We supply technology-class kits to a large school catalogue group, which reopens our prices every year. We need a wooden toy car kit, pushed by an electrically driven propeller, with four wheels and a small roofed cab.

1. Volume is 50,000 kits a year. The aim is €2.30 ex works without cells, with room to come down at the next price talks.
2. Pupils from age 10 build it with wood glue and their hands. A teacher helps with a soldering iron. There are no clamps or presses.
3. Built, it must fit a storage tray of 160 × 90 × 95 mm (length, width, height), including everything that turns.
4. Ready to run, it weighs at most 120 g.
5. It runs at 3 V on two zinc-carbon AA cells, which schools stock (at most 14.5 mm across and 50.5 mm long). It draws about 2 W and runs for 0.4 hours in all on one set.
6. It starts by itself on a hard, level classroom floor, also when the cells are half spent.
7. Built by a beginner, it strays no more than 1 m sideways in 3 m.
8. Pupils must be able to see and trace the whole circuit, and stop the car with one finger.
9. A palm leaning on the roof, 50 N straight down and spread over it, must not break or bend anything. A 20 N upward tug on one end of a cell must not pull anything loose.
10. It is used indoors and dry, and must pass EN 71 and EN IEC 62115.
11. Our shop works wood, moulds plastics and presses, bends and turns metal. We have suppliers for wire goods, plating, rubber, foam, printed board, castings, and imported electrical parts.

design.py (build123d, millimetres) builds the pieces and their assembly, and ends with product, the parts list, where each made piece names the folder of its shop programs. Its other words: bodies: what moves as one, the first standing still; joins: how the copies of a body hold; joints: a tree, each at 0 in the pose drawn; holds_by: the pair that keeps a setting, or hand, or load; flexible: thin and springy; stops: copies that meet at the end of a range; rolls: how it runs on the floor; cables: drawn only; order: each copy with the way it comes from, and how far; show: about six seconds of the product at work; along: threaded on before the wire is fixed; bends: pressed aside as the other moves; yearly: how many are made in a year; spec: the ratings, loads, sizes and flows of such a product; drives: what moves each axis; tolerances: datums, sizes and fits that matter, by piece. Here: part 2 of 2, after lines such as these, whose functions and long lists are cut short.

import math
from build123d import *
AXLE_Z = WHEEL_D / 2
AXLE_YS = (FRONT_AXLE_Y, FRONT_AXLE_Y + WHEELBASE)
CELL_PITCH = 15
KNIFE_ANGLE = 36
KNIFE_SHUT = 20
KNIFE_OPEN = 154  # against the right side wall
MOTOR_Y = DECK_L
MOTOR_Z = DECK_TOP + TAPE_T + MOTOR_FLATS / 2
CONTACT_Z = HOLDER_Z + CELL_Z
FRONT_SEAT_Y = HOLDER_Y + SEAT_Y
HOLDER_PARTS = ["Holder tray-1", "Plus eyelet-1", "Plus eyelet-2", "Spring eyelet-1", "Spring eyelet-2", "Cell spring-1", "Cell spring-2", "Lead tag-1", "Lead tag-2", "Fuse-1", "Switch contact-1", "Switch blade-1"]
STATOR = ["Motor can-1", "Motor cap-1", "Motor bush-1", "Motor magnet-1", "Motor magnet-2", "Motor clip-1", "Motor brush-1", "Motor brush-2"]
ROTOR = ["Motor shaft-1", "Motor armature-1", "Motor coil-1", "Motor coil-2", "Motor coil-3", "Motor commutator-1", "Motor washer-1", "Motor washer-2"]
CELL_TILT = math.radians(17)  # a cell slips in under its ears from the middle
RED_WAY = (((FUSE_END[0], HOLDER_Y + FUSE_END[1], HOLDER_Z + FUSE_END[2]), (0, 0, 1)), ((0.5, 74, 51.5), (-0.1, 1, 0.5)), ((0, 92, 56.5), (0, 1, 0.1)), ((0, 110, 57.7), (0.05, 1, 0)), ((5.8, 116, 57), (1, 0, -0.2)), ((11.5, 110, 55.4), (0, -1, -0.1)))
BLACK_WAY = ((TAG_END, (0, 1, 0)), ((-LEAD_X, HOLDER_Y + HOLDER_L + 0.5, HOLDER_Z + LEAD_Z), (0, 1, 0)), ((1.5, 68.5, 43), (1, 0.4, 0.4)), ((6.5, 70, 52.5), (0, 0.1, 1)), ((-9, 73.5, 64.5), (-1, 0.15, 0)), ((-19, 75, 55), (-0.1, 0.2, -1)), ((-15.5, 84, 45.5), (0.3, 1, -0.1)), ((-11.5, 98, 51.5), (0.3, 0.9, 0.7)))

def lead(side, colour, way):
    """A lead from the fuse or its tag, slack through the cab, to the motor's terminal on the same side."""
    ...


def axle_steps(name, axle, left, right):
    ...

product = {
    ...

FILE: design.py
    "bodies": {
        "frame": ["Deck-1"],
        "front axle": ["Axle-1", "Wheel-1", "Wheel-2"],
        "rear axle": ["Axle-2", "Wheel-3", "Wheel-4"],
        "rotor": [*ROTOR, "Propeller-1"],
        "knife": ["Switch blade-1"],
    },
    "joins": [
        # Wood glue: the blocks in their housings, the cab's posts butted
        *[[f"Axle block-{n}", "Deck-1", "glue"] for n in (1, 2, 3, 4)],
        *[[f"Post-{n}", plank, "glue"] for n in (1, 2, 3, 4) for plank in ("Deck-1", "Roof-1")],
        # The wheels carry no torque and sit 0.02 to 0.14 tight on the plain axles; the propeller sits on its own crush ribs, and its thrust pushes it further on
        *[[f"Wheel-{n}", f"Axle-{(n + 1) // 2}", "press"] for n in (1, 2, 3, 4)],
        ["Propeller-1", "Motor shaft-1", "press"],
        # No glue is spread here: the tape's own adhesive holds
        ["Holder pad-1", "Deck-1", "glue"],
        ["Holder tray-1", "Holder pad-1", "glue"],
        ["Motor pad-1", "Deck-1", "glue"],
        ["Motor can-1", "Motor pad-1", "glue"],
        # The cells spring in under the holder's ears
        ["Cell-1", "Holder tray-1", "snap"],
        ["Cell-2", "Holder tray-1", "snap"],
    ],
    "joints": [
        {"name": "front axle", "type": "hinge", "on": "frame", "moves": "front axle", "at": [0, AXLE_YS[0], AXLE_Z], "axis": [1, 0, 0]},
        {"name": "rear axle", "type": "hinge", "on": "frame", "moves": "rear axle", "at": [0, AXLE_YS[1], AXLE_Z], "axis": [1, 0, 0]},
        {"name": "propeller", "type": "hinge", "on": "frame", "moves": "rotor", "at": [0, MOTOR_Y, MOTOR_Z], "axis": [0, -1, 0]},
        {"name": "switch", "type": "hinge", "on": "frame", "moves": "knife", "at": [-CELL_PITCH / 2, FRONT_SEAT_Y, CONTACT_Z], "axis": [0, -1, 0],
         "range": [KNIFE_SHUT - KNIFE_ANGLE, KNIFE_OPEN - KNIFE_ANGLE], "holds_by": ["Plus eyelet-1", "Switch blade-1"]},
    ],
    "stops": [
        {"joint": "switch", "at": KNIFE_SHUT - KNIFE_ANGLE, "between": ["Switch blade-1", "Holder tray-1"]},
        {"joint": "switch", "at": KNIFE_OPEN - KNIFE_ANGLE, "between": ["Switch blade-1", "Holder tray-1"]},
    ],
    "bends": [["Switch contact-1", "Switch blade-1"]],
    # Direct drive. On fresh zinc-carbon cells, without the tip ring's drag, it turns 6600 rpm under 0.9 mN m, a little over the motor's point of best efficiency, and stalls at 2 mN m.
    # Thrust behind the cab is 0.08 N (0.06 on half-spent cells), less what the tip ring and the fuse take, against 0.03 N to start the car on a hard floor.
    "drives": [{"joint": "propeller", "by": ["Motor can-1", "Motor shaft-1"], "rated": 0.0007, "peak": 0.002, "speed": 6600 * 6, "brake": False}],
    "rolls": {"along": [0, -1, 0], "wheels": [["front axle", "Wheel-1"], ["rear axle", "Wheel-3"]]},
    # One rail: 3 V from two AA cells in series, 0.65 A running and 1.3 A stalled, on 26 AWG leads. It has no driver or sensor. A resettable fuse holds 0.9 A and trips at 1.8 A:
    # zinc-carbon cells give about 3 A into a dead short, which the leads bear. Alkaline and rechargeable cells give more and are not for this car.
    # Left cell's plus, eyelet, tag, fuse, red lead, brush, armature, brush, black lead, tag, spring, right cell,
    # pivot eyelet, blade, contact, spring, left cell's minus. Lifting the blade stops the motor.
    "cables": [lead(1, "red", RED_WAY), lead(-1, "black", BLACK_WAY)],
    "order": [
        {"put": ["Deck-1"]},
        {"put": [f"Axle block-{n}" for n in (1, 2, 3, 4)], "from": [0, 0, -1], "travel": 10},
        *axle_steps("front axle", "Axle-1", "Wheel-1", "Wheel-2"),
        *axle_steps("rear axle", "Axle-2", "Wheel-3", "Wheel-4"),
        {"put": ["Holder pad-1", "Motor pad-1"], "from": [0, 0, 1], "travel": 10},
        {"put": HOLDER_PARTS, "from": [0, 0, 1], "travel": 20},
        {"group": "drive", "steps": [{"put": STATOR + ROTOR}, {"put": ["Propeller-1"], "from": [0, 1, 0], "travel": 15}]},
        {"put": ["@drive"], "from": [0, 0, 1], "travel": 50},
        # Here, while the cab is still open, the leads are cut to length, hooked through the motor's terminals and soldered
        {"put": [f"Post-{n}" for n in (1, 2, 3, 4)], "from": [0, 0, 1], "travel": 30},
        {"put": ["Roof-1"], "from": [0, 0, 1], "travel": 20},
        {"put": ["Cell-1"], "from": [-math.sin(CELL_TILT), 0, math.cos(CELL_TILT)], "travel": 25},
        {"put": ["Cell-2"], "from": [math.sin(CELL_TILT), 0, math.cos(CELL_TILT)], "travel": 25},
    ],
    "show": [
        {"move": {"switch": 90 - KNIFE_ANGLE}, "seconds": 0.7},
        {"move": {"switch": KNIFE_SHUT - KNIFE_ANGLE}, "seconds": 0.7},
        {"move": {"propeller": 720, "roll": 15}, "seconds": 0.8},
        {"move": {"propeller": 4320, "roll": 250}, "seconds": 2.8, "steady": True},
        {"move": {"switch": 0, "propeller": 5040, "roll": 290}, "seconds": 1},
    ],
    # The mass is an estimate, with zinc-carbon cells; the load is a hand that leans on the roof
    "spec": {"grams": 105, "volts": 3, "watts": 2, "run_hours": 0.4, "loads": [{"on": "Roof-1", "newtons": 50, "way": [0, 0, -1]}]},
}
